**Kick-off: companion robot with a chest touchscreen**

Our customer publishes early-learning courses and rents them out by the year, together with a companion robot. It tells stories to children of three to six, teaches from a touchscreen on its chest, drives about the floor, and turns and nods its head as it talks. After each rental it goes back to their depot, is refurbished and goes to the next family. So worn and scuffed parts must come off with a common screwdriver, and the main battery must be changed without opening the body.

We will build 10,000 a year. The customer reopens the price every year; aim for a factory cost of US$260.

- At most 330 mm wide, 300 deep and 440 high, to stand in a shelf compartment; at most 3.5 kg.
- Drives at 0.25 m/s indoors, on hard floor and short carpet. Stops by itself before furniture and at a stair or table edge.
- Head turns 45° each way at 60°/s and nods 15° each way at 40°/s. It must not drop when the power goes off. The gap round it stays under 5 mm at every angle.
- Runs 2.5 hours at 12 W on average, on 7.4 V. Charges from the customer's 12 V, 2 A adapter, plug 5.5 × 2.1 mm.
- The screen is the customer's 7 inch touch module, 165 × 100 × 5 mm. A child must be able to go on with a lesson on the sofa, away from the robot, for an hour.
- Whatever a child is meant to pull yields at under 15 N, without tipping the robot.
- Nothing breaks under 100 N down on the crown, 30 N sideways on the head, 30 N on the screen, or 30 N upward when it is lifted by one side.
- Sold as a toy, to EN 71-1: no battery or small part can be reached without a tool.

**Design reasoning**

**What children will do to it**

1. *Loads.* I allow 3.0 kg, or 29.4 N, so the 30 N lift is the whole robot hanging by one side. With the head's centre 297 mm up, 30 N sideways makes 8.9 N m. The weight resists with at most 29.4 × 0.122 = 3.6 N m, so the robot falls over first; I treat that case as strength with the base held. A hand on the nose can twist the head with 30 × 0.091 = 2.7 N m, so both head drives must slip.

**A lesson that leaves the robot**

2. *A tablet that docks.* With a fixed screen, a lesson on the sofa needs a second device or 3 kg on the lap. So the screen is a tablet with its own computer and a 3.7 V, 2,800 mAh cell: 10.4 Wh, or 2 hours at an allowed 5 W. One computer then serves both uses, which suits the price. The module and the keys beside it make the tablet 190 × 125 mm.

3. *Magnets hold it.* A latch could hold until the robot tips. Three magnet pairs pull with about 17 N and the 16 dock pins push back with 6 N, so it comes off at 11 N. Two of the pairs sit at mid height. Near the top edge they would hold that edge with 8.6 N, and 8.6 × 0.168 = 1.4 N m tips the robot; here it peels off at (11.3 × 68 + 5.7 × 20 - 6 × 39) / 125 = 5.2 N. Each magnet sits behind a 1 mm wall. The cradle is screwed to the chassis, and two tabs steady its top in the upper body.

**Standing and driving**

4. *Three wheels, axle forward.* An axle under the middle with casters before and behind can lift a driven wheel on uneven floor. Here the driven wheels stand 58 mm ahead of the head's centre and a caster behind. By estimate the centre of mass is 49 mm behind the axle, which resists a forward pull with 1.4 N m; the tablet asks most where it comes off squarely, 103 mm up: 11 × 0.103 = 1.1.

5. *Wheel drive.* Rolling at 5% of the weight plus 1 m/s² takes 4.5 N, or 4.5 × 0.04 / 2 = 0.09 N m a wheel. The 37 mm brushed gearmotors are rated 0.2 and peak at 0.8; 60 rpm on 80 mm wheels gives 0.25 m/s. With 100 N on the crown each wheel carries about 40 N. At 19 mm from the gearbox's face that is 0.76 N m, at most 40 MPa in the 6 mm shaft. Pods enclose the wheels and set the width of 290 mm.

6. *Edges and furniture.* A stop at 1 m/s² takes 0.25² / 2 = 31 mm, plus 3 for reaction. The front edge sensors look down 44 mm ahead of the axle. Two more look down behind the caster, and an infrared ranger looks ahead.

**A head with no finger trap**

7. *A ball on two crossing axes.* A head on a visible neck opens and closes gaps as it nods. A 182 mm ball that turns and nods about its centre keeps 1.8 mm to the collar. The collar leans 20° forward, to show the face to a child on the floor. The turn axis leans with it, so the neck's opening stays hidden.

8. *Nod.* A spur drive would need a brake. A single-start worm on a 30-tooth wheel has a lead angle of 4.8° and holds while friction is above 0.084. A head of 0.42 kg (estimate), 30 mm out of balance, asks 0.12 N m; the drive is rated 0.25. The motor's 200 rpm / 30 gives 40°/s. A disc-spring clutch is set to slip at 0.5 N m, by estimate 2 faces × 0.13 × 240 N × 8 mm. The worm then sees 0.5 / 0.015 = 33 N of thrust, taken by its own end bearing. Under 100 N on the crown the 4.98 mm pin bends with 50 × 6.7 N mm, about 32 MPa.

9. *Turn.* A 30 rpm gearmotor through 18:54 teeth gives 60°/s. Speeding up the head takes about 0.02 N m and its imbalance on the leaning axis 0.04, against 0.2 rated. The motor's clutch slips at 0.15 × 3 = 0.45 N m. The stem runs in two 6804 bearings, 38 mm apart. Because the axis leans, 100 N on the crown pushes sideways with 34 N: 89 N on the upper bearing, 55 on the lower, and 4 MPa in the hollow stem.

10. *Posts carry the head.* The tablet's opening and the waist seam cut the shell nearly in two, so the head's load bypasses it. A neck plate stands on four 7 mm steel posts on the chassis. The front pair takes most of the 100 N, 41 N each, about 1 MPa.

**Made for the depot, and for the price**

11. *Screws where things wear.* The battery, a 4,500 mAh pack of four 18650 cells, lies behind a cover with two screws. Pod covers, face and crest are separate pieces, so a scuff doesn't cost a whole shell. A circlip on the head's stem would need pliers, so two steel half rings lie in its groove, screwed to the turn gear. If the robot is lifted by its head, 29.4 N on 16 mm² of the groove's edge makes 1.8 MPa.

12. *Few moulds, plain drives.* One pod cover, side cap, eye cup and lamp board each serve both sides. Brushed gearmotors with potentiometers on the head replace dearer servos.

**Making, at 10,000 a year**

- Shells, pods and their floors, covers, crest, eye cups, keys, waist band, tablet case, chassis, cradle, head frame: injection-moulded ABS, walls mostly 2 to 2.5 mm, with draft; slides only where a straight pull can't reach.
- Face, lenses, ear rings, sensor window: polished polycarbonate. Camera window: acrylic.
- Neck plate and yoke: glass-filled nylon, moulded with 0.25 mm of stock on the bearing seats, which are then machined.
- Turn gear, worm wheel, worm bearing: acetal; the worm wheel's teeth are hobbed. Pinions: nylon.
- Worm and clutch hub: turned brass. Posts: turned steel. Nod pin: turned and ground stainless.
- Motor brackets: 2 mm galvanised steel, stamped and bent.
- Half rings: 1.2 mm galvanised steel, stamped.
- Wheel hubs: filled nylon, with TPE tyres moulded over them.
- Pads: die-cut foam.
- Circuit boards: FR4, etched and soldered.

**Bought**

Gearmotors, potentiometers, bearings, caster, display, compute module, cameras, speaker, microphone, sensors, batteries, dock connector, magnets, switch, charging socket, plugs and screws.

**Leads**

Thirteen cores from the head pass down the stem's 14 mm bore. They are tied above and below, so they twist only between the ties. The lower tie is a hook-and-loop strap, which opens by hand. Spare loops let the upper body be lifted 100 mm with its leads plugged in.

**Assembly**

1. Fit window, switch, socket, speaker and rear sensors in the tub, then chassis and caster.
2. Add wheel drives, skirts, wheels, pod covers and floors, cradle and motion board.
3. Build the yoke with its nod drive; press in the pin; add the face, side caps and rear shell.
4. Screw neck plate and posts into the upper body. Pass the head's stem through the bearings; fit gear, half rings and gear cover.
5. Lay the waist band, lower the upper body onto the cradle's tabs, and screw the posts from below.
6. Fit battery and cover; dock the tablet.

For service, the battery comes out below. The collar covers the head's lower rear screws, so the head must be lifted out of the body before it is opened.

**Check**

- Size: met; 290 of 330 wide, 255 of 300 deep, under 395 of 440 high at any head angle.
- Mass: 3.0 kg by estimate; to be weighed.
- Head angles: met, as the stops stand at 50° and 18°. Speed on hard floor and head speeds: reached at 7.4 V with nothing to spare; the motors' curves must show them on a low battery, or faster motors are needed.
- Head holds without power: to be tested, as it rests on friction.
- Gap round the head: met, 1.8 mm where 5 is the limit.
- Running time: 33.3 Wh / 12 W = 2.8 h; to be tested. So is the hour away from the robot.
- Charging: the socket fits; to be tested, as by estimate the adapter is almost fully used at worst.
- Stopping at edges: to be tested. Stopping before furniture: not yet met in front of the pods, otherwise to be tested. In reverse the caster may stand only 15 mm from the sensors' line, so reversing must be held to 0.12 m/s. Nothing looks for furniture behind, so the robot must reverse only along the track it has just driven forward. The one ranger sits in the middle, with lamps of about ±25°, so close up it misses a chair leg before a pod; each pod needs one too.
- Pull: 11 N, to be tested. The margin against tipping is thin at mid height, 1.1 of 1.4 N m; at the top edge, where the tablet peels off at about 5.2 N, it asks 5.2 × 0.168 = 0.9. If the robot tips, it needs weaker magnets. The tablet has no finger notch; a child takes it by its sides, which stand about 12 mm out of the body at mid height.
- Loads: the worked sections hold, with at most 40 MPa in steel that yields at 190 or more, and 4 in nylon that bears about 100. For 30 N sideways, posts and chassis have still to be worked out. Shells, pods and screen are to be tested. The ABS chassis gives about 1.2 mm at 40 N a wheel, by estimate.
- Battery change: two screws, without opening the body. Whether fingers easily reach its plug through the 36 × 20 mm window in the bay's roof is to be tried; if not, it must grow.
- Scuffed parts off with a screwdriver: met for the head's parts, but only after 12 other screws: four under the posts, four in the gear cover and four in the half rings. Then the head lifts out and can be opened. Whether the pod cover's hook lets go without a special tool is to be tried; otherwise its barb must be lower. The tablet's bezel misses this, as it is glued to the display; pads and screws alone must hold it.
- EN 71-1: to be tested. Both batteries lie behind screws; camera window, microphone, pod rings and ear rings are only glued, so they need a pull test. Through the pod's 10 mm gap a finger could follow the tyre up and be drawn in. So each pod has a floor that leaves 3 mm beside the tyre and less than 5 at the corners, as the brief asks round the head, with a window for the edge sensor. The pod cover's two screws hold it from below. A finger can still touch the lowest 10 mm of the tyre; the drivers' current limit must be set to keep that harmless.
- Cost: not costed; quotes must show whether it meets US$260. Shared moulds, brushed motors, ABS and the single computer serve it.

Short carpet is to be tested, as the small caster may catch on its edge and would then need a larger wheel. There is no stop button, only the main switch.

design.py (build123d, millimetres) builds the pieces and their assembly, and ends with product, the parts list, where each made piece names the folder of its shop programs. Its other words: bodies: what moves as one, the first standing still; joins: how the copies of a body hold; joints: a tree, each at 0 in the pose drawn; holds_by: the pair that keeps a setting, or hand, or load; stops: copies that meet at the end of a range; couples: gears, screws, belts and cables; rolls: how it runs on the floor; cables: drawn only; order: each copy with the way it comes from, and how far; show: about six seconds of the product at work; comes_out: pulls right out; along: threaded on before the wire is fixed; limbs: a latch, tab or flap that bends as part of its piece; yearly: how many are made in a year; spec: the ratings, loads, sizes and flows of such a product; drives: what moves each axis. Part 1 of 4:

FILE: design.py
"""Companion robot with a chest touchscreen: two driven wheels, a caster, and a ball head that turns and nods."""

import math
from functools import cache

from build123d import *


X, Y, Z = Vector(1, 0, 0), Vector(0, 1, 0), Vector(0, 0, 1)
SIDES = (1, -1)
DRAFT = 1
FINE_DRAFT = 0.6
SEAM = 0.25
LEAD_IN = 0.4

# Screws for plastics: pilot hole, clearance hole and boss diameter
PILOT, CLEAR, BOSS = 2.35, 3.3, 6.4
SMALL_PILOT, SMALL_CLEAR, SMALL_BOSS = 1.8, 2.5, 4.8

# Body skin. Each row is a ring: y and z in front, y and z behind, half width, fullness in front and behind.
WALL = 2.5
BODY_ROWS = [
    (-92, 14, 116, 14, 108, 3.1, 2.8),
    (-100, 17, 123, 17, 114.5, 3.1, 2.8),
    (-105.5, 25, 129.5, 25, 120, 3.2, 2.8),
    (-109, 37, 134.5, 36, 123.5, 3.3, 2.8),
    (-111.5, 52, 136, 48, 124.5, 3.4, 2.8),
    (-112, 78, 136, 78, 124.5, 3.5, 2.8),
    (-112, 106, 135.5, 108, 124.5, 3.5, 2.8),
    (-108, 130, 135, 140, 124.5, 3.6, 2.78),
    (-102.5, 152, 133.5, 174, 124, 3.7, 2.7),
    (-96, 169, 131.5, 204, 121.5, 3.5, 2.6),
    (-90.5, 181, 127.5, 229, 117, 3, 2.45),
    (-84.5, 190.5, 123, 249, 111.5, 2.5, 2.25),
    (-79.5, 197, 119, 263, 106, 2.15, 2.1),
    (-77.5, 204, 116, 272, 102, 2, 2),
    (-76.5, 211, 112.5, 279, 100, 2, 2),
    (-74, 217.5, 106.5, 283, 96, 2, 2),
    (-68, 224, 98, 284.5, 88.5, 2, 2),
    (-59, 231.5, 87, 285, 78, 2, 2),
]
FLOOR_Z = BODY_ROWS[0][1]
FLOOR_TOP = FLOOR_Z + WALL
BAND_PATH = [(-140, 108), (-98, 108), (-70, 107), (-45, 103), (-20, 93), (2, 75), (16, 60), (32, 51), (60, 50), (160, 50)]  # y, z
BAND_HEIGHT, BAND_LIP, BAND_SUNK = 5, 2.6, 0.4
CAMERA_Z, CAMERA_D = 197, 9.5
GATE_FLAT = 0.25
MIC_AT, MIC_D = (30, 227), 7  # y, z on the right shoulder
VENT_AT, VENT, VENT_PITCH = (47, 238), (2.5, 8), 4.5
WINDOW = [(26.5, 17), (18.5, 38.5)]  # half width and height of its lower and upper edge
WINDOW_BACK = -93
PANEL_Y, PANEL_Z, PANEL_HALF, PANEL_TOP = 119, 29, 38, 40.5  # recess for switch and socket
SWITCH_AT, SWITCH_HOLE = (-23, PANEL_Z), (19.2, 12.9)  # panel cut-out of a KCD1 rocker
JACK_AT, JACK_HOLE = (23, PANEL_Z), 8.2  # M8 socket for a 5.5 x 2.1 plug

# Wheels and pods
AXLE_Y, WHEEL_R = -58, 40
WHEEL_X, WHEEL_WIDTH, RIM_R = 122, 18, 35
POD_Z, POD_HALF, POD_TOP, POD_BOTTOM, POD_WALL = 20, 58, 94, 10, 2.4
POD_SEAM = 125.5
POD_OUT, POD_IN = (19.5, 2.4), (-33, 2.9)  # depth from the seam, fullness
POD_RING, POD_RING_WIDTH, POD_RING_DEPTH = (42, 50), 2.2, 1.2
# From the axle: a shelf in the skirt before and behind the wheel, the cover's screws from below, and the hook at its crown
SHELF_Z, SHELF_THICK, SHELF_Y, POD_LUG = -18, 4.4, 39.5, 2.2
POD_SCREW_X = 133.5
POD_SCREWS = [(POD_SCREW_X, side * 43.5, SHELF_Z) for side in SIDES]
# A floor in each pod leaves under 5 round the tyre. The cover's screws hold it too, with their heads in its cups: outside, inside, seat
POD_FLOOR, POD_FLOOR_HALF, TYRE_HOLE, POD_CUP = 2, 51.6, (24, 62), (6.2, 4.6, 3)
HOOK_X, HOOK_Z, HOOK, HOOK_BARB = 121.2, 49.2, (10.2, 1.9), (4.4, 0.95)
# Three bosses of the tub stand in sockets of each skirt, which is screwed to their tips; the arch lies well inside the skirt
SKIRT_MOUNTS, MOUNT_D, MOUNT_FLOOR = [(106, -30, 14), (118, -14, 44), (126, 49, -4)], 8.2, 1.8
ARCH_R, ARCH_FRONT = WHEEL_R + 2.5, -25
CLIP_STRIP, CLIP_CURL = (3, 0.5), 3.8  # a wire clip under the skirt's front screw holds the edge sensor's lead
TIE, TIE_HEAD, TIED_R = (2.5, 1), (4.5, 4.5, 3), 1.7  # cable ties, and the room of one lead under them
STRAP, STRAP_LAP = (10, 1.5), (10, 6, 3)  # a hook-and-loop strap, which opens by hand, and its overlap

# Wheel drive, a 37 mm gearmotor on a steel bracket
MOTOR_X, MOTOR_OFFSET, MOTOR_PCD, GEARBOX_R, MOTOR_TIE_X = 103, 7, 31, 18.5, 92
MOTOR_SCREWS = [(MOTOR_PCD / 2 * math.cos(math.radians(a)), MOTOR_OFFSET + MOTOR_PCD / 2 * math.sin(math.radians(a))) for a in (90, 210, 330)]
AXLE_D, AXLE_FLAT, AXLE_END = 6, 2.5, 21.5
STEEL, BEND_R = 2, 2
BRACKET_HALF, BRACKET_TOP, BRACKET_DROP, BRACKET_FOOT, BRACKET_CORNER = 19, 29, 15.5, 43, 5
BRACKET_PILOT = 12.2
FOOT_SCREWS = [(side * 14, depth) for depth in (20, 37) for side in SIDES]

# Chassis and what it carries
CHASSIS_Z = 18.5
CHASSIS_TOP = CHASSIS_Z + WALL
CHASSIS_OUTLINE = [(78, -79.6), (89, -72.5), (89, -11), (57, -11), (57, 99)]
CHASSIS_RIM, BEAM_HEIGHT, BEAM_THICK, BEAM_YS = 3.5, 20, 2.2, (-78.5, -37.4)  # a cross beam stands each side of the motors
CHASSIS_SCREWS = [(side * x, y) for x, y in ((46, -58), (79, -22), (47, 54)) for side in SIDES]
BATTERY, BATTERY_Y = (74, 68, 19), 3.5
PAD, PAD_FREE, PAD_CORNER = (50, 22, 3), 4, 4
BATTERY_PLAY = 0.75  # a side, at the ribs: a wrapped pack may be 1 over its size
BAY = (BATTERY[0] + 4.5, BATTERY[1] + 4.5)
BAY_ROOF = CHASSIS_Z + BATTERY[2] + PAD[2]
BAY_WALL, BAY_WINDOW = 2, (36, 20)  # the battery is unplugged through the window in the roof of its bay
COVER, COVER_SCREWS = (106, 78), [(side * 46, BATTERY_Y) for side in SIDES]
BOARD, BOARD_Y, BOARD_Z, BOARD_THICK = (104, 84), 4, 61, 1.6
BOARD_CORNER, BOARD_HOLE, SMALL_BOARD_HOLE = 3, 3.2, 2.4
BOARD_HOLES = [(side * 33, y) for y in (-30, 30) for side in SIDES]
JST = {1.25: ("GH", 4.3, 7.3), 2: ("PH", 4.6, 8), 2.5: ("XH", 5.8, 9.8), 3.96: ("VH", 8.5, 16.5)}  # by pitch: series, width, height with plug
SOCKETS = {  # on the motion board: poles, pitch, x, y, angle. Sockets of one kind have one order of pins, so a swapped plug does no harm
    "battery": (3, 3.96, 4, 22, 0),  # on its underside
    "switch": (2, 3.96, -21, 35.5, 0),
    "charger": (2, 2.5, 21, 37, 0),
    "left wheel": (6, 2, 18.5, -37.5, 0),
    "right wheel": (6, 2, -18.5, -37.5, 180),
    "dock": (6, 2.5, 0, -37, 0),
    "turn": (6, 2, 47, 9.5, 90),
    "nod": (5, 2, 47, -8.5, 270),
    "lights": (8, 2, -47, 0, 90),
    "left sensor": (4, 2, 44, -37.5, 0),
    "right sensor": (4, 2, -44, -37.5, 0),
    "rear left sensor": (4, 2, 44, 37.5, 0),
    "rear right sensor": (4, 2, -44, 37.5, 0),
    "front sensor": (4, 2, -32, -37.5, 0),
}
POWER_PIN_HOLE, POWER_PIN_ROW = 1.7, 0.55  # the pins of a VH socket, and their row from its middle
CASTER_Y, CASTER_TOP, CASTER_WELL, CASTER_TRAIL, CASTER_R = 78, 38, 27, 11, 12.5
CASTER_STEEL = 1.5
CASTER_SCREWS = [(side * 17, CASTER_Y) for side in SIDES]
POST_D, POST_LENGTH, POST_CHAMFER, POST_THREAD, POST_DRILLED = 7, 155, 0.5, 9, 11.5
POSTS = [(side * x, y, z) for x, y, z in ((62, -20, 30), (44, 88, 60)) for side in SIDES]
SPEAKER_AT, SPEAKER_D, SPEAKER_HEIGHT, SPEAKER_SPAN = (-80, 30), 36, 6, 48
SENSOR_BOARD, SENSOR_CORNER, SENSOR_SPAN, SENSOR_Z = (24, 13), 6, 18.6, 21.5
SENSOR_HOLES = [(side * SENSOR_SPAN / 2, 0) for side in SIDES]
REFLEX, REFLEX_X, SENSOR_PLUG, SENSOR_PLUG_X = (5.8, 10.2, 7), 3.2, (4, 1.25), -3.3  # a TCRT5000, and the socket behind the board
REFLEX_PEG, REFLEX_PEG_SPAN = 2.5, 3.8  # holes for the sensor's pegs
NOSE_SENSOR = (-16, -44)  # under the skirt's shelf: it looks down in the tyre's track
REAR_SENSORS = [(side * 66, 102, 90 + side * 60) for side in SIDES]  # x, y, angle: behind the caster
# The ranger behind the dark window: two infrared lamps, flashed at 38 kHz, and a proximity receiver between them, each in its own hood.
# It sees dark furniture 100 off and more; the tablet's rim stands 22 ahead of it, and the robot stops within 35
RANGER_AT, RANGE_BOARD, RANGE_HOLES = (0, -91.5, 31.5), (38, 14), [(side * 8.2, 0) for side in SIDES]
RANGE_LAMPS, RECEIVER, RECEIVER_PINS_Y, RANGE_PLUG_Y = [(side * 15.5, 0) for side in SIDES], (5, 7, 2.8), -4.9, 2.2
LAMP_HOOD, RECEIVER_HOOD, HOOD_WALL, RANGE_SEAT = (6.4, 4.6), (6.4, 8.2), 1.6, (7.2, 4.4, 7)

# Tablet, about the middle of its screen
SCREEN_AT, SCREEN_TILT = (0, -108, 108), 8
TABLET_HALF, TABLET_TOP, TABLET_BOTTOM, TABLET_SIDE_R = 95, 61, 64, 215
# Depth, inset at side, top and bottom, corner
BEZEL_ROWS = [
    (-17, 0, 0, 0, 14), (-12, 0.15, 0.15, 0.15, 14), (-7, 0.4, 0.5, 0.6, 14), (-2.5, 1, 1.9, 2.8, 12.5),
    (0.6, 2, 4, 6.3, 10.5), (2, 3.2, 6.2, 9.5, 8.5)
]
TABLET_WALL, TABLET_SPLIT, TABLET_BACK = 2, BEZEL_ROWS[0][0], -23
SCREEN_WINDOW, PICTURE = (157, 95), (153, 90)
# The rolled rim round the window, as two slopes: height, and distance from the window
ROLL_OUTSIDE, ROLL_INSIDE = [(1.2, 6.2), (2.4, 5.7), (3.1, 4.8), (3.4, 3.6)], [(-0.5, -0.2), (1.3, 0.3), (2.7, 1.4), (3.5, 3.2)]
DISPLAY = (165, 100, 5)  # outline of a 7 inch module
KEY_X, KEY_YS, KEY, KEY_TOP = 88, (13, -4, -21), (5.6, 13), 2.7
PINHOLES, PINHOLE_D = [(-87.3, 1), (-87.3, -12.5)], 2  # over the charging lamp and the reset switch
TABLET_SCREWS = [(side * 60, y) for y in (53.5, -54) for side in SIDES]
TABLET_BOARD, TABLET_BOARD_CORNER, TABLET_BOARD_Z, TABLET_BOARD_THICK = (181, 64), 7, -17.7, 1.2
TABLET_BOARD_HOLES = [(side * 72, y) for y in (21, -27) for side in SIDES]
TABLET_BOARD_TOP = TABLET_BOARD_Z + TABLET_BOARD_THICK
SWITCH_X, SWITCH_HEIGHT = 87, 2.5
KEY_SCREWS, KEY_ROOT, KEY_RAIL, KEY_ARM, KEY_ARM_Z = TABLET_BOARD_HOLES[::2], 75, 3.8, (3, 1), -13.2
KEY_SWING, KEY_PLAY = 1.25, 0.4
# Headphones, micro-USB and memory card: place, width and floor of each notch. The USB's takes a plug's body of 10.6 x 8.5
PORTS, PORT_TOP = [(-21, 9, -18.5), (-5.2, 11.5, -19.6), (12, 13, -17.5)], -10.8
MAGNET, MAGNETS = (10, 3), [(side * 58, 4) for side in SIDES] + [(0, -44)]  # low, so that a pull at the top edge doesn't tip the robot
MAGNET_SKIN = 1  # each magnet lies behind a wall, where a child can't pick it out
DOCK_AT, DOCK, DOCK_DEPTH = (0, -25), (24, 5), 6
COMPUTER_AT, COMPUTER, COMPUTER_HEIGHT = (-30, 11), (67.6, 31), 5.5  # middle of its SODIMM socket, and the module's card
TABLET_CELL, CELL_AT = (80, 60, 4.5), (26, 7)  # beside the processor, and clear of the aerial and of every screw
# Posts of the tablet's back press pads of firm urethane foam against the display, with about 8 N each, and so hold it on its seat
# in the bezel; under a blow it lands on the posts, before the cell meets anything
DISPLAY_POSTS, DISPLAY_POST = [(side * x, y) for x in (16, 74) for y in (43, -43) for side in SIDES], (6.4, 8.6)
DISPLAY_PAD_D, DISPLAY_PAD_FREE, DISPLAY_PAD_FITTED = 11, 2, 1.3
TABLET_PLUGS = {"cell": (50, 26), "display": (-28.5, 25), "camera": (-46, 25)}  # their mouths face the upper edge
REAR_CAMERA_AT = (TABLET_PLUGS["camera"][0], 48)

# Cradle
CRADLE_FOOT_Z, CRADLE_GUSSET_X, CRADLE_TOE, CRADLE_HEEL = 27, 34, -96, -40
CRADLE_CROSS_RIBS = [(78, 54), (78, -57), (86, 12)]  # half length and height
CRADLE_SIDE_RIBS = [(78, -57, 86, 12), (86, 12, 78, 54), (24, 54, 13, 86)]
CRADLE_RIB = 8
TAB_X, TAB_Y, TAB_TOP, TAB_WIDTH = 64, -75, 179, 24  # two tabs on its upper edge stand in forks of the upper body
# It is a closed tray, whose walls end just behind the skin: side, top and bottom of its pocket stand so far outside the tablet's
TRAY_ROOM, TRAY_WALL, TRAY_GAP = (0.9, 2.8, -0.3), 2, 0.4
AIR_SLOTS_AT, AIR_SLOTS, AIR_SLOT = (-CRADLE_GUSSET_X, -2), (6, 12, 6, 2), (10, 1.6)  # in the tablet's back and in the tray; no coin passes
# The dock's pins are soldered to an upright board, which is screwed to the tray from behind and takes the plugs of four leads
DOCK_BOARD, DOCK_BOARD_Z, DOCK_HOLES = (54, 25), TABLET_BACK - WALL - DOCK_DEPTH, [(side * 21.5, 0) for side in SIDES]
DOCK_SOCKETS = {"link": (6, 2.5, 0, -8), "speaker": (2, 2, -12, 8), "microphone": (2, 1.25, -2, 8), "camera": (4, 1.25, 9, 8)}  # poles, pitch, x, y
CRADLE_SCREWS = [(side * 26, y) for y in (-62, -46) for side in SIDES]
CAMERA_BOARD_Y, CAMERA_SPAN = -63, 20

# Head, about the centre of its ball; it looks along -y
HEAD_Z, HEAD_R, HEAD_WALL = 297, 91, 2
NECK_TILT, HEAD_TURN, GAZE = 20, 4, 18
COLLAR_GAP = 1.8
HEAD_HALF, CREST_HALF = 65, 32
FACE_TOP, FACE_BOTTOM = (46.5, 31), (-76.5, -44.5)  # height in the middle and at the side seams
LEDGE_R, LEDGE_INSIDE = 88.8, 87.1
CREST_ROWS = [(24, 6), (38, 6), (52, 4.8), (66, 3), (80, 1.5), (94, 0.9)]  # angle up from the gaze, rise above the ball
CREST_RIDGE = [(23, 0.05), (17.5, 0.2), (12, 0.5), (6, 0.85), (0, 1)]  # angle to the side, share of the rise
FACET_LEAN, FACET_R = 3, 110
EYE_ANGLE, EYE, SOCKET_FLARE, SOCKET_BLEND = 22, (17.6, 22), 1.2, 3
LENS_R, LENS_THICK, LENS_FLANGE = 86.5, 1.5, 2.3
EYE_X, CUP_Y = 32, -63
LED_BOARD, LED_CORNER, LED_SPAN = (20, 69), 6, 61
LED_HOLES = [(0, side * LED_SPAN / 2) for side in SIDES]
EAR_RING, EAR_FLOOR, EAR_BOARD_X = (32, 35.5), 82.4, 74
FACE_SCREWS = [(0, -74, 36), (0, -54, -60), (46, -52, -45), (-46, -52, -45)]
CREST_SCREWS = [(side * 16, -55, 58) for side in SIDES]
FRAME_Y, LUG_Y = -33, -5
FRONT_SCREWS = [(side * x, z) for x, z in ((41, 55), (24, -60)) for side in SIDES]
REAR_SCREWS = [(side * 53, z) for z in (39, -39) for side in SIDES]
# A side cap's tongue lies inside both shells; its two lugs sit on spigots of the rear screws' bosses and have a screw each
CAP_TONGUE, CAP_TONGUE_END, CAP_TONGUE_FRONT, CAP_LUG, CAP_SPIGOT, CAP_SCREW_X = (59, 60.6), 62, -30, (8, 2.4), 5.2, 44.5
NECK_SLOT = (44, -29)  # width and upper end

# Neck, about the centre of the ball and along the turn axis
PLATE_Z, PLATE_THICK, TOWER_TOP = -103, 3, -58
PLATE_OUTLINE = [(93, -67), (93, -42), (62, -10), (62, 22), (75, 42), (75, 65)]
PLATE_RIBS = [(15, -9, 76, -41), (14, 11, 58, 39), (76, -41, 56, -9), (56, -9, 58, 39)]
BODY_SCREWS = [(side * x, y, z + POST_LENGTH) for x, (_, y, z) in zip((84, 66), POSTS[::2]) for side in SIDES]
BODY_BOSSES = [(x, y, z + PLATE_THICK) for x, y, z in BODY_SCREWS]
INSERT_D, INSERT_LENGTH = 5, 6
TURN_BEARING, NOD_BEARING = (20, 32, 7), (5, 10, 4)  # 6804 and MR105
SEAT_PRESS, SEAT_STOCK = 0.04, 0.25  # bearing seats are moulded with stock, then turned or bored
STEM_D = 19.94  # it slides into its bearings by hand, also when the nylon has swollen
STEM_BORE, STEM_FLATS, STEM_END, STEM_GROOVE = 14, 18, -118, 19
MODULE, GEAR_TEETH, PINION_TEETH, BACKLASH = 1, 54, 18, 0.15
GEAR_Z, GEAR_WIDTH = -115, 6
# Two half rings lie in the stem's groove and are screwed to the gear from below: inside, outside, thickness
HALF_RING, HALF_RING_SCREWS = (STEM_GROOVE + 0.2, 41, 1.2), [(side * 12.5, y) for y in (12.5, -12.5) for side in SIDES]
PINION_X, TOOTH_LEAD_IN = MODULE * (GEAR_TEETH + PINION_TEETH) / 2 + 0.1, 1
COVER_Z = -123
PINION_Z, PINION_WIDTH = 7, 7.5  # from the motor's face
GEAR_COVER_SCREWS = [(side * 33, y) for y in (-30, 30) for side in SIDES]
DOWEL_Y, DOWEL_D = 36.5, 4  # two dowels of the neck plate locate the gear cover
LOCATING_PLAY, DOWEL_PLAY = 0.05, 0.15  # on a machined pilot, and on a moulded one
SHAFT_D, SHAFT_FLAT, SHAFT_END, FACE_SPAN, FACE_BOSS = 4, 1.5, 14, 17, 7  # face of a 25 mm gearmotor
SENSOR_SHAFT = (3.94, 1.48)  # diameter and flat of the potentiometer's shaft
TURN_RANGE, TURN_STOP, STOP_RADII, STOP_ARC = 45, 50, (19.5, 22.5), 32
NOD_RANGE, NOD_STOP, PEG_RADIUS, PEG_D = 15, 18, 16, 5
WHEEL_TEETH, WORM_D, WORM_DROP = 30, 12, 21.05
LEAD_ANGLE = math.degrees(math.asin(MODULE / WORM_D))
WORM_LEAD = math.pi * MODULE / math.cos(math.radians(LEAD_ANGLE))
WORM_HALF, WORM_CHAMFER, WORM_HUB, WORM_END, WORM_BORE, SET_SCREW_Y = 8, 0.8, 9.2, 16.5, 4, 11.3
WORM_SCREW, WORM_REAMED, WORM_DRILLED = 2.5, 11.5, 12.5
# The worm's far end runs in a bearing on the yoke, which also takes its thrust: by the worm's collar one way, by washer and E-clip the other
YOKE_FRONT, JOURNAL_D, JOURNAL_LENGTH, END_FLOAT = -12.9, 5, 5, 0.1
WORM_WASHER, WORM_CLIP = (5.3, 10, 1), (4, 9, 0.7)  # ISO 7089 M5, DIN 6799 4
WORM_CLIP_Y = YOKE_FRONT - JOURNAL_LENGTH - WORM_WASHER[2] - END_FLOAT
WORM_TIP = WORM_CLIP_Y - 2.5
WORM_BEARING_SCREWS, SPIGOT, WORM_BEARING_THICK = [(side * 16.8, YOKE_FRONT, -WORM_DROP) for side in SIDES], 1.5, 3.5
YOKE_Z, YOKE_INSIDE, YOKE_HALF, YOKE_BOSS, NOD_MOTOR_Y = -46, 14.5, 17.5, 20, 20
CHEEK_X, CHEEK_THICK, PIN_HUB = 20.7, 3.4, (12.5, 8)
PIN_PLAY = 0.02  # the nod pin is ground under size, and slides through its bearings and the clutch by hand
PIN_D, PIN_FLAT, PIN_LENGTH, PIN_HEAD, PIN_HEAD_FLAT = NOD_BEARING[0] - PIN_PLAY, 2, 58, 8, 3
PIN_COLLAR, PIN_FLAT_END = 6.4, 10  # the collar stops on the near bearing's inner ring, which has a round seat
NOD_LEAD_Z, NECK_MOTOR_R = -38.5, 12.2
# The head's leads are tied to a tongue of the yoke or to the nod motor, and below the neck to a post, so they twist only between ties
TIE_TONGUE, YOKE_TIE_Y, YOKE_TIE_ROOM, NOD_TIE_Y, POST_TIE_Z, BUNDLE_R = (4.5, 7, -23), -18, 3.6, 54, 140, 3.3
NOD_SENSOR_SCREWS = [(side * 5, -13) for side in SIDES]

# The nod's slip clutch, along the pin from the middle of the worm wheel. A nut and a disc spring press the wheel's web onto the hub's
# flange with about 240 N. It is set to slip at 0.5 N m, so a hand on the head never loads the self-locking worm with more
WHEEL_WEB, CLUTCH_BARREL, CLUTCH_FLANGE, CLUTCH_BOSS, CLUTCH_BORE = 2.4, 10, 22, 13, NOD_BEARING[0]
CLUTCH_END, CLUTCH_SHOULDER, CLUTCH_TOP, CLUTCH_SCREW_Z = -9.7, 3.2, 9.5, 6.4
CLUTCH_NOSE, CLUTCH_NOSE_END = 8, 14.3  # it lies in a saddle of the yoke until the pin is in
CLUTCH_WASHER = (10.25, 22, 2)  # NF E 25-514 M10
DISC, DISC_FREE, DISC_FITTED = (10.2, 20, 0.5), 1.15, 0.7  # DIN 2093 C20
CLUTCH_NUT, CLUTCH_PITCH = (16, 5), 0.75  # ISO 4035 M10 x 0.75
WASHER_Z = -WHEEL_WEB / 2 - CLUTCH_WASHER[2]

# Where the units stand
SCREEN = Location(SCREEN_AT, (90 - SCREEN_TILT, 0, 0))
NECK = Location((0, 0, HEAD_Z), (NECK_TILT, 0, 0))
YOKE = NECK * Rot(0, 0, HEAD_TURN)
HEAD = YOKE * Rot(-NECK_TILT - GAZE, 0, 0)
PANEL = Location((0, PANEL_Y, PANEL_Z), (-90 - DRAFT, 0, 0))
RANGER = Location(RANGER_AT, (90, 0, 0))
DOCK_SEAT = Location((SCREEN * Pos(*DOCK_AT, DOCK_BOARD_Z)).position, (90, 0, 0))
HALVES = [Location(), Rot(0, 180, 0)]
AXLES = [Location((0, AXLE_Y, WHEEL_R), (0, 0, angle)) for angle in (0, 180)]
SHELF = Location((POD_SCREW_X, 0, SHELF_Z), (0, -FINE_DRAFT, 0))
DRIVES = [axle * Plane.YZ.offset(MOTOR_X).location for axle in AXLES]


def tan(angle):
    return math.tan(math.radians(angle))


def polar(radius, angle):
    return radius * math.cos(math.radians(angle)), radius * math.sin(math.radians(angle))


def facing(at, way):
    """A place whose z axis points along way."""
    return Plane(origin=at, z_dir=way).location


def block(x0, x1, y0, y1, z0, z1):
    return Solid.make_box(abs(x1 - x0), abs(y1 - y0), abs(z1 - z0), Plane((min(x0, x1), min(y0, y1), min(z0, z1))))


def rod(at, way, d, length, draft=0):
    """A round bar that starts with diameter d and widens by its draft."""
    plane = Plane(origin=at, z_dir=way)
    return Solid.make_cone(d / 2, d / 2 + length * tan(draft), length, plane) if draft else Solid.make_cylinder(d / 2, length, plane)


def turned(profile):
    """A profile of radii and heights, revolved about z."""
    return Solid.revolve(Face(Wire.make_polygon([(r, 0, z) for r, z in profile])), 360, Axis.Z)


def bore(mouth, way, d, depth, lead=LEAD_IN):
    """A hole with a lead-in chamfer."""
    r = d / 2
    return facing(mouth, way) * turned([(0, 0), (r + lead, 0), (r, lead), (r, depth), (0, depth)])


def pilot(mouth, way, d, depth):
    """The cored hole for a screw that forms its own thread."""
    r, lead = d / 2, 0.3
    return facing(mouth, way) * turned([(0, 0), (r + lead, 0), (r, lead), (r - depth * tan(FINE_DRAFT), depth), (0, depth)])


def flatted(mouth, way, d, flat, depth, flare=0):
    """The bore for a shaft with one flat, with its lead-in; it has draft for the length of its flare."""
    hole = rod((0, 0, flare), Z, d, depth - flare) - block(flat, d, -d, d, -1, depth + 1)
    if flare:
        hole += Solid.extrude_taper(hole.faces().sort_by(Axis.Z)[0], Z * -flare, -DRAFT)
    return facing(mouth, way) * (hole + rod((0, 0, 0), Z, d + 2 * LEAD_IN, 1.2, -45))


def ball(radius):
    return Rot(90, 0, 0) * Solid.make_sphere(radius, Plane.YZ)


def cut(*solids):
    add(list(solids), mode=Mode.SUBTRACT)


def keep(solid):
    add(solid, mode=Mode.INTERSECT)


def bosses(tips, way, length, d=BOSS):
    add([rod(tip, way, d, length, FINE_DRAFT) for tip in tips])


def pilots(mouths, way, depth, d=PILOT):
    cut(*[pilot(mouth, way, d, depth) for mouth in mouths])


def rib(start, end, way, height, thick=1.6):
    """A drafted rib that stands on the line from start to end."""
    start, end = Vector(start), Vector(end)
    plane = Plane((start + end) / 2, x_dir=end - start, z_dir=way)
    return Solid.extrude_taper(Face.make_rect((end - start).length, thick, plane), plane.z_dir * height, FINE_DRAFT)


def both_sides(half):
    return [*half, *[(-x, y) for x, y in reversed(half)]]


def smooth(rows, steps):
    """More rows between the given ones, on curves that never overshoot them."""
    ends = [[2 * a - b for a, b in zip(rows[k], rows[k + way])] for k, way in ((0, 1), (-1, -1))]
    padded, out = [ends[0], *rows, ends[1]], []

    def slope(a, b, c):
        return 2 * (b - a) * (c - b) / (c - a) if (b - a) * (c - b) > 0 else 0

    for k in range(len(rows) - 1):
        for t in (i / steps for i in range(steps)):
            out.append([
                (1 - t) ** 2 * ((1 + 2 * t) * b + t * slope(a, b, c)) + t * t * ((3 - 2 * t) * c + (t - 1) * slope(b, c, d))
                for a, b, c, d in zip(*padded[k : k + 4])
            ])
    return [*out, rows[-1]]


BAND_LINE = smooth(BAND_PATH, 3)


def band_z(y):
    return next(p + (q - p) * (y - a) / (b - a) for (a, p), (b, q) in zip(BAND_LINE, BAND_LINE[1:]) if y <= b)


def body_ring(row, count=48):
    """Points round one row. The skin leans in by the draft above and below the waist band."""
    front_y, front_z, rear_y, rear_z, half, front_n, rear_n = row
    middle = Vector(0, front_y + rear_y, front_z + rear_z) / 2
    reach = Vector(0, rear_y - front_y, rear_z - front_z) / 2
    points = []
    for c, s in (polar(1, 360 * k / count) for k in range(count)):
        n = rear_n if c > 0 else front_n
        point = middle + (X * half * s + reach * c) * (abs(s) ** n + abs(c) ** n) ** (-1 / n)
        lean = abs(point.Z - band_z(point.Y)) * min(max((204 - front_z) / 35, 0), 1)
        points.append(point - Vector(s, c, 0) * lean * tan(DRAFT))
    return points


@cache
def body(inset=0):
    """The body as one solid, from the floor to the collar; with inset, the same skin that far inside."""
    rows = smooth(BODY_ROWS, 2)
    grid, wires = [body_ring(row) for row in rows], []
    for i, ring in enumerate(grid):
        below, above, count = grid[max(i - 1, 0)], grid[min(i + 1, len(grid) - 1)], len(ring)
        inward = [(ring[(k + 1) % count] - ring[k - 1]).cross(above[k] - below[k]).normalized() for k in range(count)]
        if i in (0, len(grid) - 1):
            square = (ring[0] - ring[count // 2]).cross(X).normalized() * (1 if i else -1)
            inward = [way + square * (1 - way.dot(square)) for way in inward]
        points = [point + way * inset for point, way in zip(ring, inward)]
        wires.append(Wire(Edge.make_spline(points, periodic=True, parameters=list(range(count + 1)))))
    return Solid.make_loft(wires)


@cache
def below_band(rise):
    """All that lies under the middle line of the waist band, lifted by rise."""
    line = [Vector(-200, y, z + rise) for y, z in BAND_LINE]
    corners = [line[-1], line[-1] + Y * 60, (-200, 220, -60), (-200, -200, -60), line[0] - Y * 60, line[0]]
    return Solid.extrude(Face(Wire([Edge.make_spline(line), *Wire.make_polygon(corners, close=False).edges()])), X * 400)


def tablet_outline(depth, side, top=None, bottom=None, corner=None):
    """The tablet's barrel-sided outline at a depth, drawn in by so much at the sides, the top and the bottom."""
    top, bottom = TABLET_TOP - (side if top is None else top), (side if bottom is None else bottom) - TABLET_BOTTOM
    middle = (TABLET_TOP - TABLET_BOTTOM) / 2
    right = [(TABLET_HALF - side - (y - middle) ** 2 / (2 * TABLET_SIDE_R), y, depth) for y in (bottom, middle, top)]
    left = [(-x, y, z) for x, y, z in reversed(right)]
    face = Face(Wire([
        Edge.make_three_point_arc(*right), Edge.make_line(right[2], left[0]), Edge.make_three_point_arc(*left), Edge.make_line(left[2], right[0])
    ]))
    return face.fillet_2d(corner or BEZEL_ROWS[0][4] - side, face.vertices())


def tablet_opening(gap=SEAM):
    return SCREEN * Solid.extrude(tablet_outline(-27, -gap), Z * 150)


def window_opening(grow=0, draft=0, back=-88):
    """The trapezoid of the dark sensor window under the tablet."""
    (lower, bottom), (upper, top) = WINDOW
    wires = []
    for y, more in ((back, grow), (back - 35, grow - 35 * tan(draft))):
        face = Face(Wire.make_polygon([
            (x, y, z) for x, z in both_sides([(lower + more, bottom - min(more, -0.1 * bool(draft))), (upper + more, top + more)])
        ]))
        wires.append(face.fillet_2d(5 + more, face.vertices().group_by(Axis.Z)[-1]).outer_wire())
    return Solid.make_loft(wires, ruled=True)


def wheel_arch():
    """The opening in the tub for the left wheel's drive, with a notch for the hook of the pod's cover."""
    corner, notch = (ARCH_FRONT, math.sqrt(ARCH_R**2 - ARCH_FRONT**2)), HOOK[0] / 2 + 1.2
    with BuildPart() as arch:
        with BuildSketch(Plane.YZ.offset(MOTOR_X - 8).shift_origin((MOTOR_X - 8, AXLE_Y, WHEEL_R))):
            with BuildLine():
                ThreePointArc(corner, (0, ARCH_R), polar(ARCH_R, 2))
                Polyline(polar(ARCH_R, 2), (ARCH_R + 1.5, -45), (ARCH_FRONT - 1.5, -45), corner)
            make_face()
            Polygon(*both_sides([(notch + 0.3, WHEEL_R), (notch, HOOK_Z + 1.6)]), align=None)
        extrude(amount=60)
    return arch.part


def skirt_mounts(side):
    """The tips of the tub's bosses for one skirt."""
    return [Vector(side * x, AXLE_Y + y, WHEEL_R + z) for x, y, z in SKIRT_MOUNTS]


def locating_boss(tip, way, d=SMALL_BOSS, length=12, draft=FINE_DRAFT):
    """A boss with a lead-in, which stands in a hole of the piece that is screwed to it."""
    return facing(tip, way) * turned([(0, 0), (d / 2 - 0.3, 0), (d / 2, 0.3), (d / 2 + length * tan(draft), length), (0, length)])


def skirt_pilots(side):
    return [pilot(tip, X * -side, SMALL_PILOT, 10) for tip in skirt_mounts(side)]


def panel_recess(grow=0):
    top = PANEL_TOP + grow
    face = Face.make_rect(2 * (PANEL_HALF + grow), 60, Plane((0, PANEL_Y + (top - PANEL_Z) * tan(DRAFT) + 30 - grow, top), x_dir=X, z_dir=-Z))
    return Solid.extrude_taper(face.fillet_2d(3 + grow, face.vertices()), Z * -45, -DRAFT)


def make_upper_body():
    with BuildPart() as shell:
        add(body())
        cut(body(WALL), below_band(BAND_HEIGHT / 2), tablet_opening(), Pos(0, 0, HEAD_Z) * ball(HEAD_R + COLLAR_GAP))
        for tip in BODY_BOSSES:  # bosses for the inserts
            add(rod(tip, Z, INSERT_D + 4.6, 75, FINE_DRAFT) & body(WALL / 2))
            cut(bore(tip, Z, INSERT_D, INSERT_LENGTH + 1), rod(tip, Z, INSERT_D - 0.1, 60, -0.5) & body(WALL + 0.2))
        cut(*camera_hole(), *shoulder_holes())
        add([cradle_fork(side * TAB_X) & body(WALL / 2) for side in SIDES])
    return shell.part


def cradle_fork(x):
    """A rib that hangs from the chest, with a flared slot for a tab of the cradle."""
    mouth, half = TAB_TOP - 8, WALL / 2 + 0.05
    fork = rib((x, TAB_Y - 16, mouth + 35), (x, TAB_Y + 13, mouth + 35), -Z, 35, 2.2)
    slot = both_sides([(half + 2, mouth), (half + 0.05, mouth + 3.5), (half, TAB_TOP + 1.5)])
    return fork - Solid.extrude(Face(Wire.make_polygon([(x - 2, TAB_Y + y, z) for y, z in slot])), X * 4)


def camera_hole():
    return [rod((0, -70, CAMERA_Z), -Y, CAMERA_D, 30)]


def shoulder_holes():
    vent = Pos(-85, *VENT_AT) * Plane.YZ.location * Face.make_rect(*VENT)
    slot = Solid.extrude(vent.fillet_2d(1, vent.vertices()), X * -40)
    return [rod((-90, *MIC_AT), -X, MIC_D, 40), slot, Pos(0, -VENT_PITCH) * slot]


def band_ring(inset, rise, count=120):
    """The line round the body, so far inside its skin and so far above the middle of the waist band."""
    rim = (body(inset) & below_band(rise)).faces().filter_by(GeomType.EXTRUSION)[0].edges()[0]
    points = [rim.position_at(k / count) for k in range(count)]
    return Edge.make_spline(points, periodic=True, parameters=list(range(count + 1)))


def make_waist_band():
    half = [(BAND_SUNK, 0.5), (BAND_SUNK + 0.15, BAND_HEIGHT / 2), (WALL + 0.15, BAND_HEIGHT / 2)]
    half += [(WALL + inset, BAND_HEIGHT / 2 + BAND_LIP) for inset in (0.35, 1.4)] + [(WALL + 1.9, 0.5)]  # a lip stands inside both shells
    rings = [band_ring(inset, rise) for inset, rise in half] + [band_ring(inset, -rise) for inset, rise in reversed(half)]
    with BuildPart() as band:
        add(Solid(Shell([Face.make_surface_from_curves(*pair) for pair in zip(rings, rings[1:] + rings[:1])])))
        cut(tablet_opening(), body(WALL + 0.05) & tablet_opening(TRAY_ROOM[0] + TRAY_WALL + 1))  # its lip ends at the tray's walls
    return band.part


def panel_holes():
    (x, z), (wide, high) = SWITCH_AT, SWITCH_HOLE
    return [
        block(x - wide / 2, x + wide / 2, PANEL_Y - 4, PANEL_Y + 1, z - high / 2, z + high / 2),
        rod((JACK_AT[0], PANEL_Y - 4, JACK_AT[1]), Y, JACK_HOLE, 5)
    ]


def rear_sensor_places():
    return [Location((x, y, SENSOR_Z), (0, 0, angle)) for x, y, angle in REAR_SENSORS]


def reflex_window(start, end, wall=0):
    """The opening round a sensor board's reflex sensor, between two heights over the board."""
    face = Pos(REFLEX_X, 0, start) * Face.make_rect(REFLEX[0] + 1 + 2 * wall, REFLEX[1] + 1 + 2 * wall)
    return Solid.extrude(face.fillet_2d(0.8 + wall, face.vertices()), Z * (end - start))


def speaker_screws():
    return [(SPEAKER_AT[0], SPEAKER_AT[1] + side * SPEAKER_SPAN / 2, FLOOR_TOP + SPEAKER_HEIGHT) for side in SIDES]


def make_lower_tub():
    with BuildPart() as tub:
        add(body() & below_band(-BAND_HEIGHT / 2))
        cut(panel_recess(), body(WALL) - panel_recess(2))
        cut(tablet_opening(), window_opening(), wheel_arch(), mirror(wheel_arch(), Plane.YZ, mode=Mode.PRIVATE), *panel_holes())
        for side in SIDES:
            add([locating_boss(tip, X * -side) - body(WALL / 2) for tip in skirt_mounts(side)])
            cut(*skirt_pilots(side))
        # The floor, with pads under the chassis and seats for speaker and edge sensors
        add([rod((x, y, CHASSIS_Z), -Z, 11, 3, 5) for x, y in CHASSIS_SCREWS])
        cut(*[rod((x, y, FLOOR_TOP), -Z, 6.6, 4, 5) for x, y in CHASSIS_SCREWS], *[rod((x, y, FLOOR_Z), Z, CLEAR, 6) for x, y in CHASSIS_SCREWS])
        sensor_screws = [(place * Pos(*at)).position for place in rear_sensor_places() for at in SENSOR_HOLES]
        for tips, height in ((speaker_screws(), SPEAKER_HEIGHT), (sensor_screws, SENSOR_Z - FLOOR_TOP)):
            bosses(tips, -Z, height + 0.5, SMALL_BOSS)
            pilots(tips, -Z, height + 0.8, SMALL_PILOT)
        cut(*[place * reflex_window(-1, -8) for place in rear_sensor_places()])
        add(Pos(*SPEAKER_AT, FLOOR_TOP) * turned([(SPEAKER_D / 2 + r, z) for r, z in ((0.15, -0.5), (1.8, -0.5), (1.7, 2), (0.5, 2))]))
        with BuildSketch(Plane.XY.offset(FLOOR_Z)):
            with Locations((0, BATTERY_Y)):
                RectangleRounded(COVER[0] + 2 * SEAM, COVER[1] + 2 * SEAM, 6)
            with Locations((0, CASTER_Y)):
                Circle(CASTER_WELL)
            with Locations(*[(x, y) for x, y, _ in POSTS]):
                Circle(4)
            for step, length in ((-2, 18), (-1, 26), (0, 28), (1, 26), (2, 18)):
                with Locations((SPEAKER_AT[0], SPEAKER_AT[1] + 5 * step)):
                    SlotOverall(length, 2)
        extrude(amount=WALL, mode=Mode.SUBTRACT)
    return tub.part


def make_sensor_window():
    pane = window_opening(-0.05, FINE_DRAFT, WINDOW_BACK)
    with BuildPart() as window:
        # Flange for the adhesive
        add(window_opening(2.5, FINE_DRAFT, WINDOW_BACK) & block(-40, 40, -130, WINDOW_BACK - 1, 22, 50) & body(WALL + 0.1))
        add(pane)
        keep(body())
        cut(body(WALL + 1.4))
    return window.part


def make_camera_window():
    with BuildPart() as window:
        add(rod((0, -70, CAMERA_Z), -Y, CAMERA_D - 0.06, 30) & body())
        cut(body(WALL - 0.3), block(CAMERA_D / 2 - GATE_FLAT, CAMERA_D, -110, -60, CAMERA_Z - 5, CAMERA_Z + 5))
    return window.part

def make_chassis():
    with BuildPart() as chassis:
        with BuildSketch(Plane.XY.offset(CHASSIS_Z)) as plan:
            Polygon(*both_sides(CHASSIS_OUTLINE), align=None)
            fillet(plan.vertices(), 6)
            with Locations((0, CASTER_Y)):
                Circle(CASTER_WELL + BAY_WALL + 0.6)
        extrude(amount=WALL + CHASSIS_RIM, taper=DRAFT)
        with BuildSketch(Plane.XY.offset(CHASSIS_TOP)):
            add(offset(plan.sketch_local, -2, mode=Mode.PRIVATE))
        extrude(amount=4, taper=-DRAFT, mode=Mode.SUBTRACT)
        add(chassis_hollows(BAY_WALL))
        for x0, y0, x1, y1, height in chassis_ribs():
            add([rib((side * x0, y0, CHASSIS_TOP), (side * x1, y1, CHASSIS_TOP), Z, height, BEAM_THICK) for side in SIDES])
        add(rib((-CHASSIS_OUTLINE[0][0], BEAM_YS[0], CHASSIS_TOP), (CHASSIS_OUTLINE[0][0], BEAM_YS[0], CHASSIS_TOP), Z, BEAM_HEIGHT, BEAM_THICK))
        cut(*chassis_hollows(0))
        for angle, half in ((0, BATTERY[0] / 2), (90, BATTERY[1] / 2), (180, BATTERY[0] / 2), (270, BATTERY[1] / 2)):
            add([Location((0, BATTERY_Y, BAY_ROOF), (0, 0, angle)) * Pos(half + BATTERY_PLAY, shift) * bay_rib() for shift in (-20, 20)])
        # Screws that come from below
        under = [(x, y, CHASSIS_Z) for x, y in CHASSIS_SCREWS + COVER_SCREWS]
        bosses([Vector(at) + Z * 9.5 for at in under], -Z, 8)
        pilots(under, Z, 8)
        roof = [(x, y, CASTER_TOP) for x, y in CASTER_SCREWS]
        bosses([Vector(at) + Z * 10.5 for at in roof], -Z, 9)
        pilots(roof, Z, 9)
        cut(*[rod((x, y, z), Z, POST_D + 0.2, 3, 10) for x, y, z in POSTS], *[rod((x, y, z), -Z, CLEAR, 5) for x, y, z in POSTS])
        # Screws that come from above
        for tips, base in ((foot_screws(0), CHASSIS_Z), ([(x, y, CRADLE_FOOT_Z) for x, y in CRADLE_SCREWS], CHASSIS_Z), (board_screws(0), BAY_ROOF)):
            height = Vector(tips[0]).Z - base
            bosses(tips, -Z, height - 1)
            pilots(tips, -Z, height + 0.5)
        with BuildSketch(Plane.XY.offset(BAY_ROOF)):
            with Locations(battery_plug()):
                RectangleRounded(*BAY_WINDOW, 4)
        extrude(amount=BAY_WALL, mode=Mode.SUBTRACT)
    return chassis.part


def chassis_ribs():
    """Ends and height of the left half's ribs, which lead a wheel's load from the bracket's feet into the beams, the bay and the front post."""
    (front, rear), bay, (post_x, post_y, post_z) = BEAM_YS, BATTERY_Y - BAY[1] / 2 - BAY_WALL / 2, POSTS[0]
    feet = [MOTOR_X - depth for _, depth in FOOT_SCREWS[::2]]
    return [
        (87.5, rear, 56, rear, BEAM_HEIGHT), (56.5, rear, BAY[0] / 2 - 2, bay, BEAM_HEIGHT), (11, front, 11, bay, BEAM_HEIGHT),
        (feet[0], front + 3, feet[0], rear, CHASSIS_RIM), (feet[1], front, feet[1], rear, CHASSIS_RIM), (56, front, 56, rear, 7),
        (post_x, rear, post_x, post_y - 4, post_z - CHASSIS_TOP), (post_x - 4, post_y, BAY[0] / 2 + 1, post_y, post_z - CHASSIS_TOP),
        (12, 40, 12, 53, CHASSIS_RIM)
    ]


def bay_rib():
    """A rib that locates the battery; it hangs from the roof, and its lower end is a lead-in."""
    with BuildPart() as guide:
        with BuildSketch(Plane.XZ):
            Polygon((0, 0.5), (2.2, 0.5), (2.2, -20), (0.15, -15), align=None)
        extrude(amount=0.75, both=True)
    return guide.part


def battery_plug():
    *_, x, y, _ = SOCKETS["battery"]
    return x, BOARD_Y + y


def chassis_hollows(wall):
    """The battery bay, the caster's well and the pillars of the posts: their rooms, or with wall their outsides."""
    down, roof = (lambda top: top - CHASSIS_Z + (-1 if wall else 1)), Face.make_rect(BAY[0] + 2 * wall - 1, BAY[1] + 2 * wall - 1)
    roof = Pos(0, BATTERY_Y, BAY_ROOF + wall) * roof.fillet_2d(2 + wall, roof.vertices())
    bay = Solid.make_loft([roof.outer_wire(), (Pos(0, 0, -down(BAY_ROOF + wall)) * roof).outer_wire().offset_2d(0.5)])
    well = rod((0, CASTER_Y, CASTER_TOP + 1.25 * wall), -Z, 2 * (CASTER_WELL + wall), down(CASTER_TOP + 1.25 * wall), DRAFT)
    pillars = [rod((x, y, z - 2.5 + 2 * wall), -Z, 7 + 2 * wall, down(z - 2.5 + 2 * wall), DRAFT) for x, y, z in POSTS]
    return [bay, well, *pillars]


def foot_screws(rise):
    return [(drive * Pos(x, rise - BRACKET_DROP, -depth)).position for drive in DRIVES for x, depth in FOOT_SCREWS]


def board_screws(rise):
    return [Vector(x, BOARD_Y + y, BOARD_Z + rise) for x, y in BOARD_HOLES]


def make_battery_cover():
    with BuildPart() as cover:
        with BuildSketch(Plane.XY.offset(FLOOR_Z)):
            with Locations((0, BATTERY_Y)):
                RectangleRounded(*COVER, 6)
        extrude(amount=WALL, taper=2)
        add([rod((x, y, CHASSIS_Z), -Z, 11, 3, 5) for x, y in COVER_SCREWS])
        add([rib((x, BATTERY_Y - 32, FLOOR_TOP), (x, BATTERY_Y + 32, FLOOR_TOP), Z, CHASSIS_Z - FLOOR_TOP, 1.4) for x in (-28, -9, 9, 28)])
        cut(*[rod((x, y, FLOOR_TOP), -Z, 6.6, 4, 5) for x, y in COVER_SCREWS], *[rod((x, y, FLOOR_Z), Z, CLEAR, 6) for x, y in COVER_SCREWS])
    return cover.part


def make_battery_pad():
    with BuildPart() as pad:
        with BuildSketch():
            RectangleRounded(PAD[0], PAD[1], PAD_CORNER)
        extrude(amount=PAD_FREE)
    return pad.part


def make_speaker_clamp():
    with BuildPart() as clamp:
        with BuildSketch() as plan:
            Circle(15)
            SlotCenterToCenter(SPEAKER_SPAN, 8, rotation=90)
            fillet(plan.vertices().filter_by(lambda v: abs(v.Y) < 16), 4)
        extrude(amount=2, taper=2)
        cut(rod((0, 0, 0), Z, 12, 2), *[rod((0, side * SPEAKER_SPAN / 2, 0), Z, SMALL_CLEAR, 2) for side in SIDES])
    return clamp.part


def make_frame_post():
    with BuildPart() as post:
        Cylinder(POST_D / 2, POST_LENGTH, align=(Align.CENTER, Align.CENTER, Align.MIN))
        chamfer(post.edges().filter_by(GeomType.CIRCLE), POST_CHAMFER)
        hole = turned([(0, 0), (1.7, 0), (1.5, 0.2), (1.5, POST_THREAD), (1.25, POST_THREAD), (1.25, POST_DRILLED), (0, POST_DRILLED + 0.75)])
        cut(hole, facing((0, 0, POST_LENGTH), -Z) * hole)
    return post.part


def make_motor_bracket():
    with BuildPart() as bracket:
        with BuildSketch(Plane.YZ) as section:
            Polygon(
                (BRACKET_TOP, STEEL), (-BRACKET_DROP, STEEL), (-BRACKET_DROP, -BRACKET_FOOT),
                (STEEL - BRACKET_DROP, -BRACKET_FOOT), (STEEL - BRACKET_DROP, 0), (BRACKET_TOP, 0), align=None
            )
            for corner, radius in (((-BRACKET_DROP, STEEL), BEND_R + STEEL), ((STEEL - BRACKET_DROP, 0), BEND_R)):
                fillet(section.vertices().sort_by_distance(corner)[0], radius)
        extrude(amount=BRACKET_HALF, both=True)
        fillet(bracket.edges().filter_by(Axis.Z).group_by(Axis.Y)[-1] + bracket.edges().filter_by(Axis.Y).group_by(Axis.Z)[0], BRACKET_CORNER)
        cut(rod((0, 0, 0), Z, BRACKET_PILOT, STEEL), *[rod((x, y, 0), Z, CLEAR, STEEL) for x, y in MOTOR_SCREWS])
        cut(*[rod((x, -BRACKET_DROP, -depth), Y, CLEAR, STEEL) for x, depth in FOOT_SCREWS])
    return bracket.part


def make_wheel_hub():  # about the axle, from the middle of the tread outward
    half, shaft_end = WHEEL_WIDTH / 2, MOTOR_X + AXLE_END - WHEEL_X
    with BuildPart() as hub:
        with BuildSketch(Plane.XZ):
            rim = [(RIM_R - 2.2, 1.2), (RIM_R - 1.9, half), (RIM_R - 0.2, half), (RIM_R, 1.5), (RIM_R + 1.2, 1)]
            Polygon(
                (0, -11), (5.3, -11), (5.5, -1.2), *[(r, -z) for r, z in rim], (RIM_R + 1.3, 0), *reversed(rim),
                (5.5, 1.2), (5.4, shaft_end + 2.5), (0, shaft_end + 2.5), align=None
            )
        revolve(axis=Axis.Z)
        for angle in range(0, 360, 60):
            add([rib((*polar(5, angle), 0), (*polar(RIM_R - 1.5, angle), 0), Z * side, 4.5) for side in SIDES])
            cut(rod((*polar(22, angle + 30), -2), Z, 12, 4))
        cut(flatted((0, 0, -11), Z, AXLE_D + 0.04, AXLE_FLAT + 0.02, 11 + shaft_end, 6.5), rod((0, 0, 0), Z, CLEAR, 10))
    return hub.part


def make_tyre():
    half = WHEEL_WIDTH / 2
    with BuildPart() as tyre:
        with BuildSketch(Plane.XZ):
            with BuildLine():
                seat = [(RIM_R + 1.2, 1), (RIM_R, 1.5), (RIM_R - 0.2, half), (WHEEL_R - 1.5, half)]
                Polyline(*[(r, -z) for r, z in reversed(seat)], (RIM_R + 1.3, 0), *seat)
                ThreePointArc(seat[-1], (WHEEL_R, 0), (seat[-1][0], -half))
            make_face()
        revolve(axis=Axis.Z)
    return tyre.part


@cache
def pod(half, inset=0):
    """The outer or the inner half of a pod, about the axle: ellipses that shrink away from the seam."""
    depth, n = half
    rows = []
    for size in (1, 0.994, 0.975, 0.94, 0.89, 0.82, 0.73, 0.62, 0.49, 0.35, 0.2):
        along = (1 - size**n) ** (1 / n)
        square = Vector(math.copysign(along ** (n - 1), depth) / abs(depth), size ** (n - 1) / POD_HALF).normalized() * inset
        centre = Plane.YZ.offset(POD_SEAM + depth * along - square.X).location * Pos(0, POD_Z - WHEEL_R) * Rot(0, 0, -90)
        rows.append(centre * Wire(Edge.make_ellipse((POD_TOP - POD_Z) * size - square.Y, POD_HALF * size - square.Y)))
    return Solid.make_loft(rows)


def pod_oval(x, half, high, length, shrink=0):
    ends = [
        Plane.YZ.offset(at).location * Pos(0, POD_Z - WHEEL_R) * Rot(0, 0, -90) * Wire(Edge.make_ellipse(high - less, half - less))
        for at, less in ((x, 0), (x + length, shrink))
    ]
    return Solid.make_loft(ends)


def pod_hem(rise=0):
    """What is cut off under a pod; the hem lifts away from the seam by its draft."""
    z = POD_BOTTOM - WHEEL_R + rise
    section = [
        (POD_SEAM, z), (POD_SEAM + 90, z + 90 * tan(DRAFT)), (POD_SEAM + 90, -160), (POD_SEAM - 90, -160), (POD_SEAM - 90, z + 90 * tan(DRAFT))
    ]
    return Solid.extrude(Face(Wire.make_polygon([(x, -130, z) for x, z in section])), Y * 260)


def pod_ring_zone(play=0):
    (half, high), wide = POD_RING, POD_RING_WIDTH / 2 - play
    return pod_oval(POD_SEAM + 5, half + wide, high + wide, 20) - pod_oval(POD_SEAM + 4, half - wide, high - wide, 22)


def make_pod_cover():
    with BuildPart() as cover:
        add(pod(POD_OUT))
        cut(pod(POD_OUT, POD_WALL), pod_ring_zone() - pod(POD_OUT, POD_RING_DEPTH), pod_hem())
        # Lugs under the skirt's shelves, and a springy hook behind its crown
        outside = block(POD_SEAM + 1, 150, -60, 60, -40, 60) - pod(POD_OUT, (POD_WALL + POD_RING_DEPTH) / 2)
        root, middle = POD_SCREW_X + 10, SHELF_Z - POD_LUG / 2
        for side in SIDES:
            lug = rib((root, side * (SHELF_Y - 1), middle), (root, side * POD_HALF, middle), -X, 13.2, POD_LUG + 20 * tan(FINE_DRAFT))
            add(lug - outside)
        cut(*pod_lug_holes())
        add(pod_hook() - outside)
    return cover.part


def pod_lug_holes():
    return [rod(Vector(at) + Z * 0.1, -Z, SMALL_CLEAR, POD_LUG + 1) for at in POD_SCREWS]


def pod_hook():
    (wide, thick), (barb_wide, barb), catch, tip = HOOK, HOOK_BARB, HOOK_X - 0.1, HOOK_X - 3
    with BuildPart() as hook:
        add(rib(*[(138, side * wide / 2, HOOK_Z - thick / 2) for side in SIDES], -X, 138 - tip, thick))
        with BuildSketch(Plane.XZ):
            Polygon((tip, HOOK_Z - 0.4), (catch, HOOK_Z - 0.4), (catch, HOOK_Z + barb), (catch - 0.5, HOOK_Z + barb), align=None)
        extrude(amount=barb_wide / 2, both=True)
        cut(hook_window())
    return hook.part


def hook_window():
    """The mould reaches the barb's back through the arm, from below."""
    return block(HOOK_X - 0.1, HOOK_X + 10, -HOOK_BARB[0] / 2, HOOK_BARB[0] / 2, -WHEEL_R, HOOK_Z + HOOK_BARB[1] + 0.05)


def make_pod_ring():
    with BuildPart() as ring:
        add(pod(POD_OUT) & pod_ring_zone(0.08))
        cut(pod(POD_OUT, POD_RING_DEPTH), pod_hem())
    return ring.part


def make_left_skirt():
    high, lip = POD_TOP - POD_Z, POD_WALL + 0.45
    with BuildPart() as skirt:
        add(pod(POD_IN))
        add(pod_oval(POD_SEAM - 0.5, POD_HALF - lip, high - lip - 0.1, 3, 0.1))  # lip inside the cover
        cut(
            pod(POD_IN, POD_WALL) & pod_oval(POD_SEAM - 40, POD_HALF - lip - 2.2, high - lip - 2.25, 40, -0.5),
            pod_oval(POD_SEAM, POD_HALF - lip - 1.65, high - lip - 1.7, 4, -0.05)
        )
        # Shelves for the cover's screws and the edge sensor, and a square edge for the cover's hook
        add([pod_shelf(*at) & (pod(POD_IN, POD_WALL / 2) + block(POD_SEAM - 1, 150, -60, 60, -40, 0)) for at in POD_SCREWS])
        # Sockets for the tub's bosses
        within = pod(POD_IN, POD_WALL / 2) + pod_oval(POD_SEAM - 1, POD_HALF - lip - 0.5, high - lip - 0.6, 5)
        x, y, z = Vector(SKIRT_MOUNTS[0]) + X * (MOUNT_FLOOR - 0.5)  # a web carries the front one
        add([rod(Vector(at) + X * MOUNT_FLOOR, -X, MOUNT_D, 14, FINE_DRAFT) & within for at in SKIRT_MOUNTS])
        add(rib((x - 12, y - 3, z), (x - 12, y - 14, z), X, 12) & within)
        cut(*[locating_boss(at, -X, SMALL_BOSS + DOWEL_PLAY) for at in SKIRT_MOUNTS])
        cut(*[rod(at, X, SMALL_CLEAR, MOUNT_FLOOR) for at in SKIRT_MOUNTS])
        cut(*shelf_holes(), hook_notch(), pod_hem(), AXLES[0].inverse() * body(-0.2))
    return skirt.part


def pod_shelf(x, y, z):
    """It reaches into the cover; both its faces have draft toward the seam."""
    root, way = POD_SEAM + POD_IN[0], math.copysign(1, y)
    plan = [(root, SHELF_Y - 0.5), (x + 3, SHELF_Y), (x + 3, abs(y) + 1.5)]
    plan += [(POD_SEAM + 2.3, POD_HALF - 3.7), (POD_SEAM - 1, POD_HALF - 3.5), (root, POD_HALF)]
    shelf = Solid.extrude(Face(Wire.make_polygon([(a, way * b, z - 1) for a, b in plan])), Z * (SHELF_THICK + 2))
    top = Location((x, 0, z + SHELF_THICK), (0, FINE_DRAFT, 0))
    return shelf - top * block(-50, 50, -70, 70, 0, 5) - SHELF * block(-50, 50, -70, 70, -5, 0)


def shelf_holes():
    """Pilot holes, and the notch behind the sensor board for its plug and solder joints."""
    seat = SHELF * Pos(*NOSE_SENSOR, -0.03)
    mouths = [Vector(at) - Z * 0.03 for at in POD_SCREWS] + [(seat * Pos(*at)).position for at in SENSOR_HOLES]
    mouth = Face.make_rect(SENSOR_SPAN - SMALL_BOSS, SENSOR_BOARD[1], Plane(seat.position + (0, 0.5, -0.2)))
    return [Solid.extrude_taper(mouth, Z * (SHELF_THICK + 1.2), FINE_DRAFT), *[pilot(at, Z, SMALL_PILOT, SHELF_THICK + 1) for at in mouths]]


def hook_notch():
    return rib(*[(HOOK_X - 10, side * (HOOK[0] / 2 + 1), HOOK_Z - 0.6) for side in SIDES], X, 10, 5)


def make_right_skirt():
    with BuildPart() as skirt:
        add(make_left_skirt())
        mirror(about=Plane.YZ, mode=Mode.REPLACE)
    return skirt.part
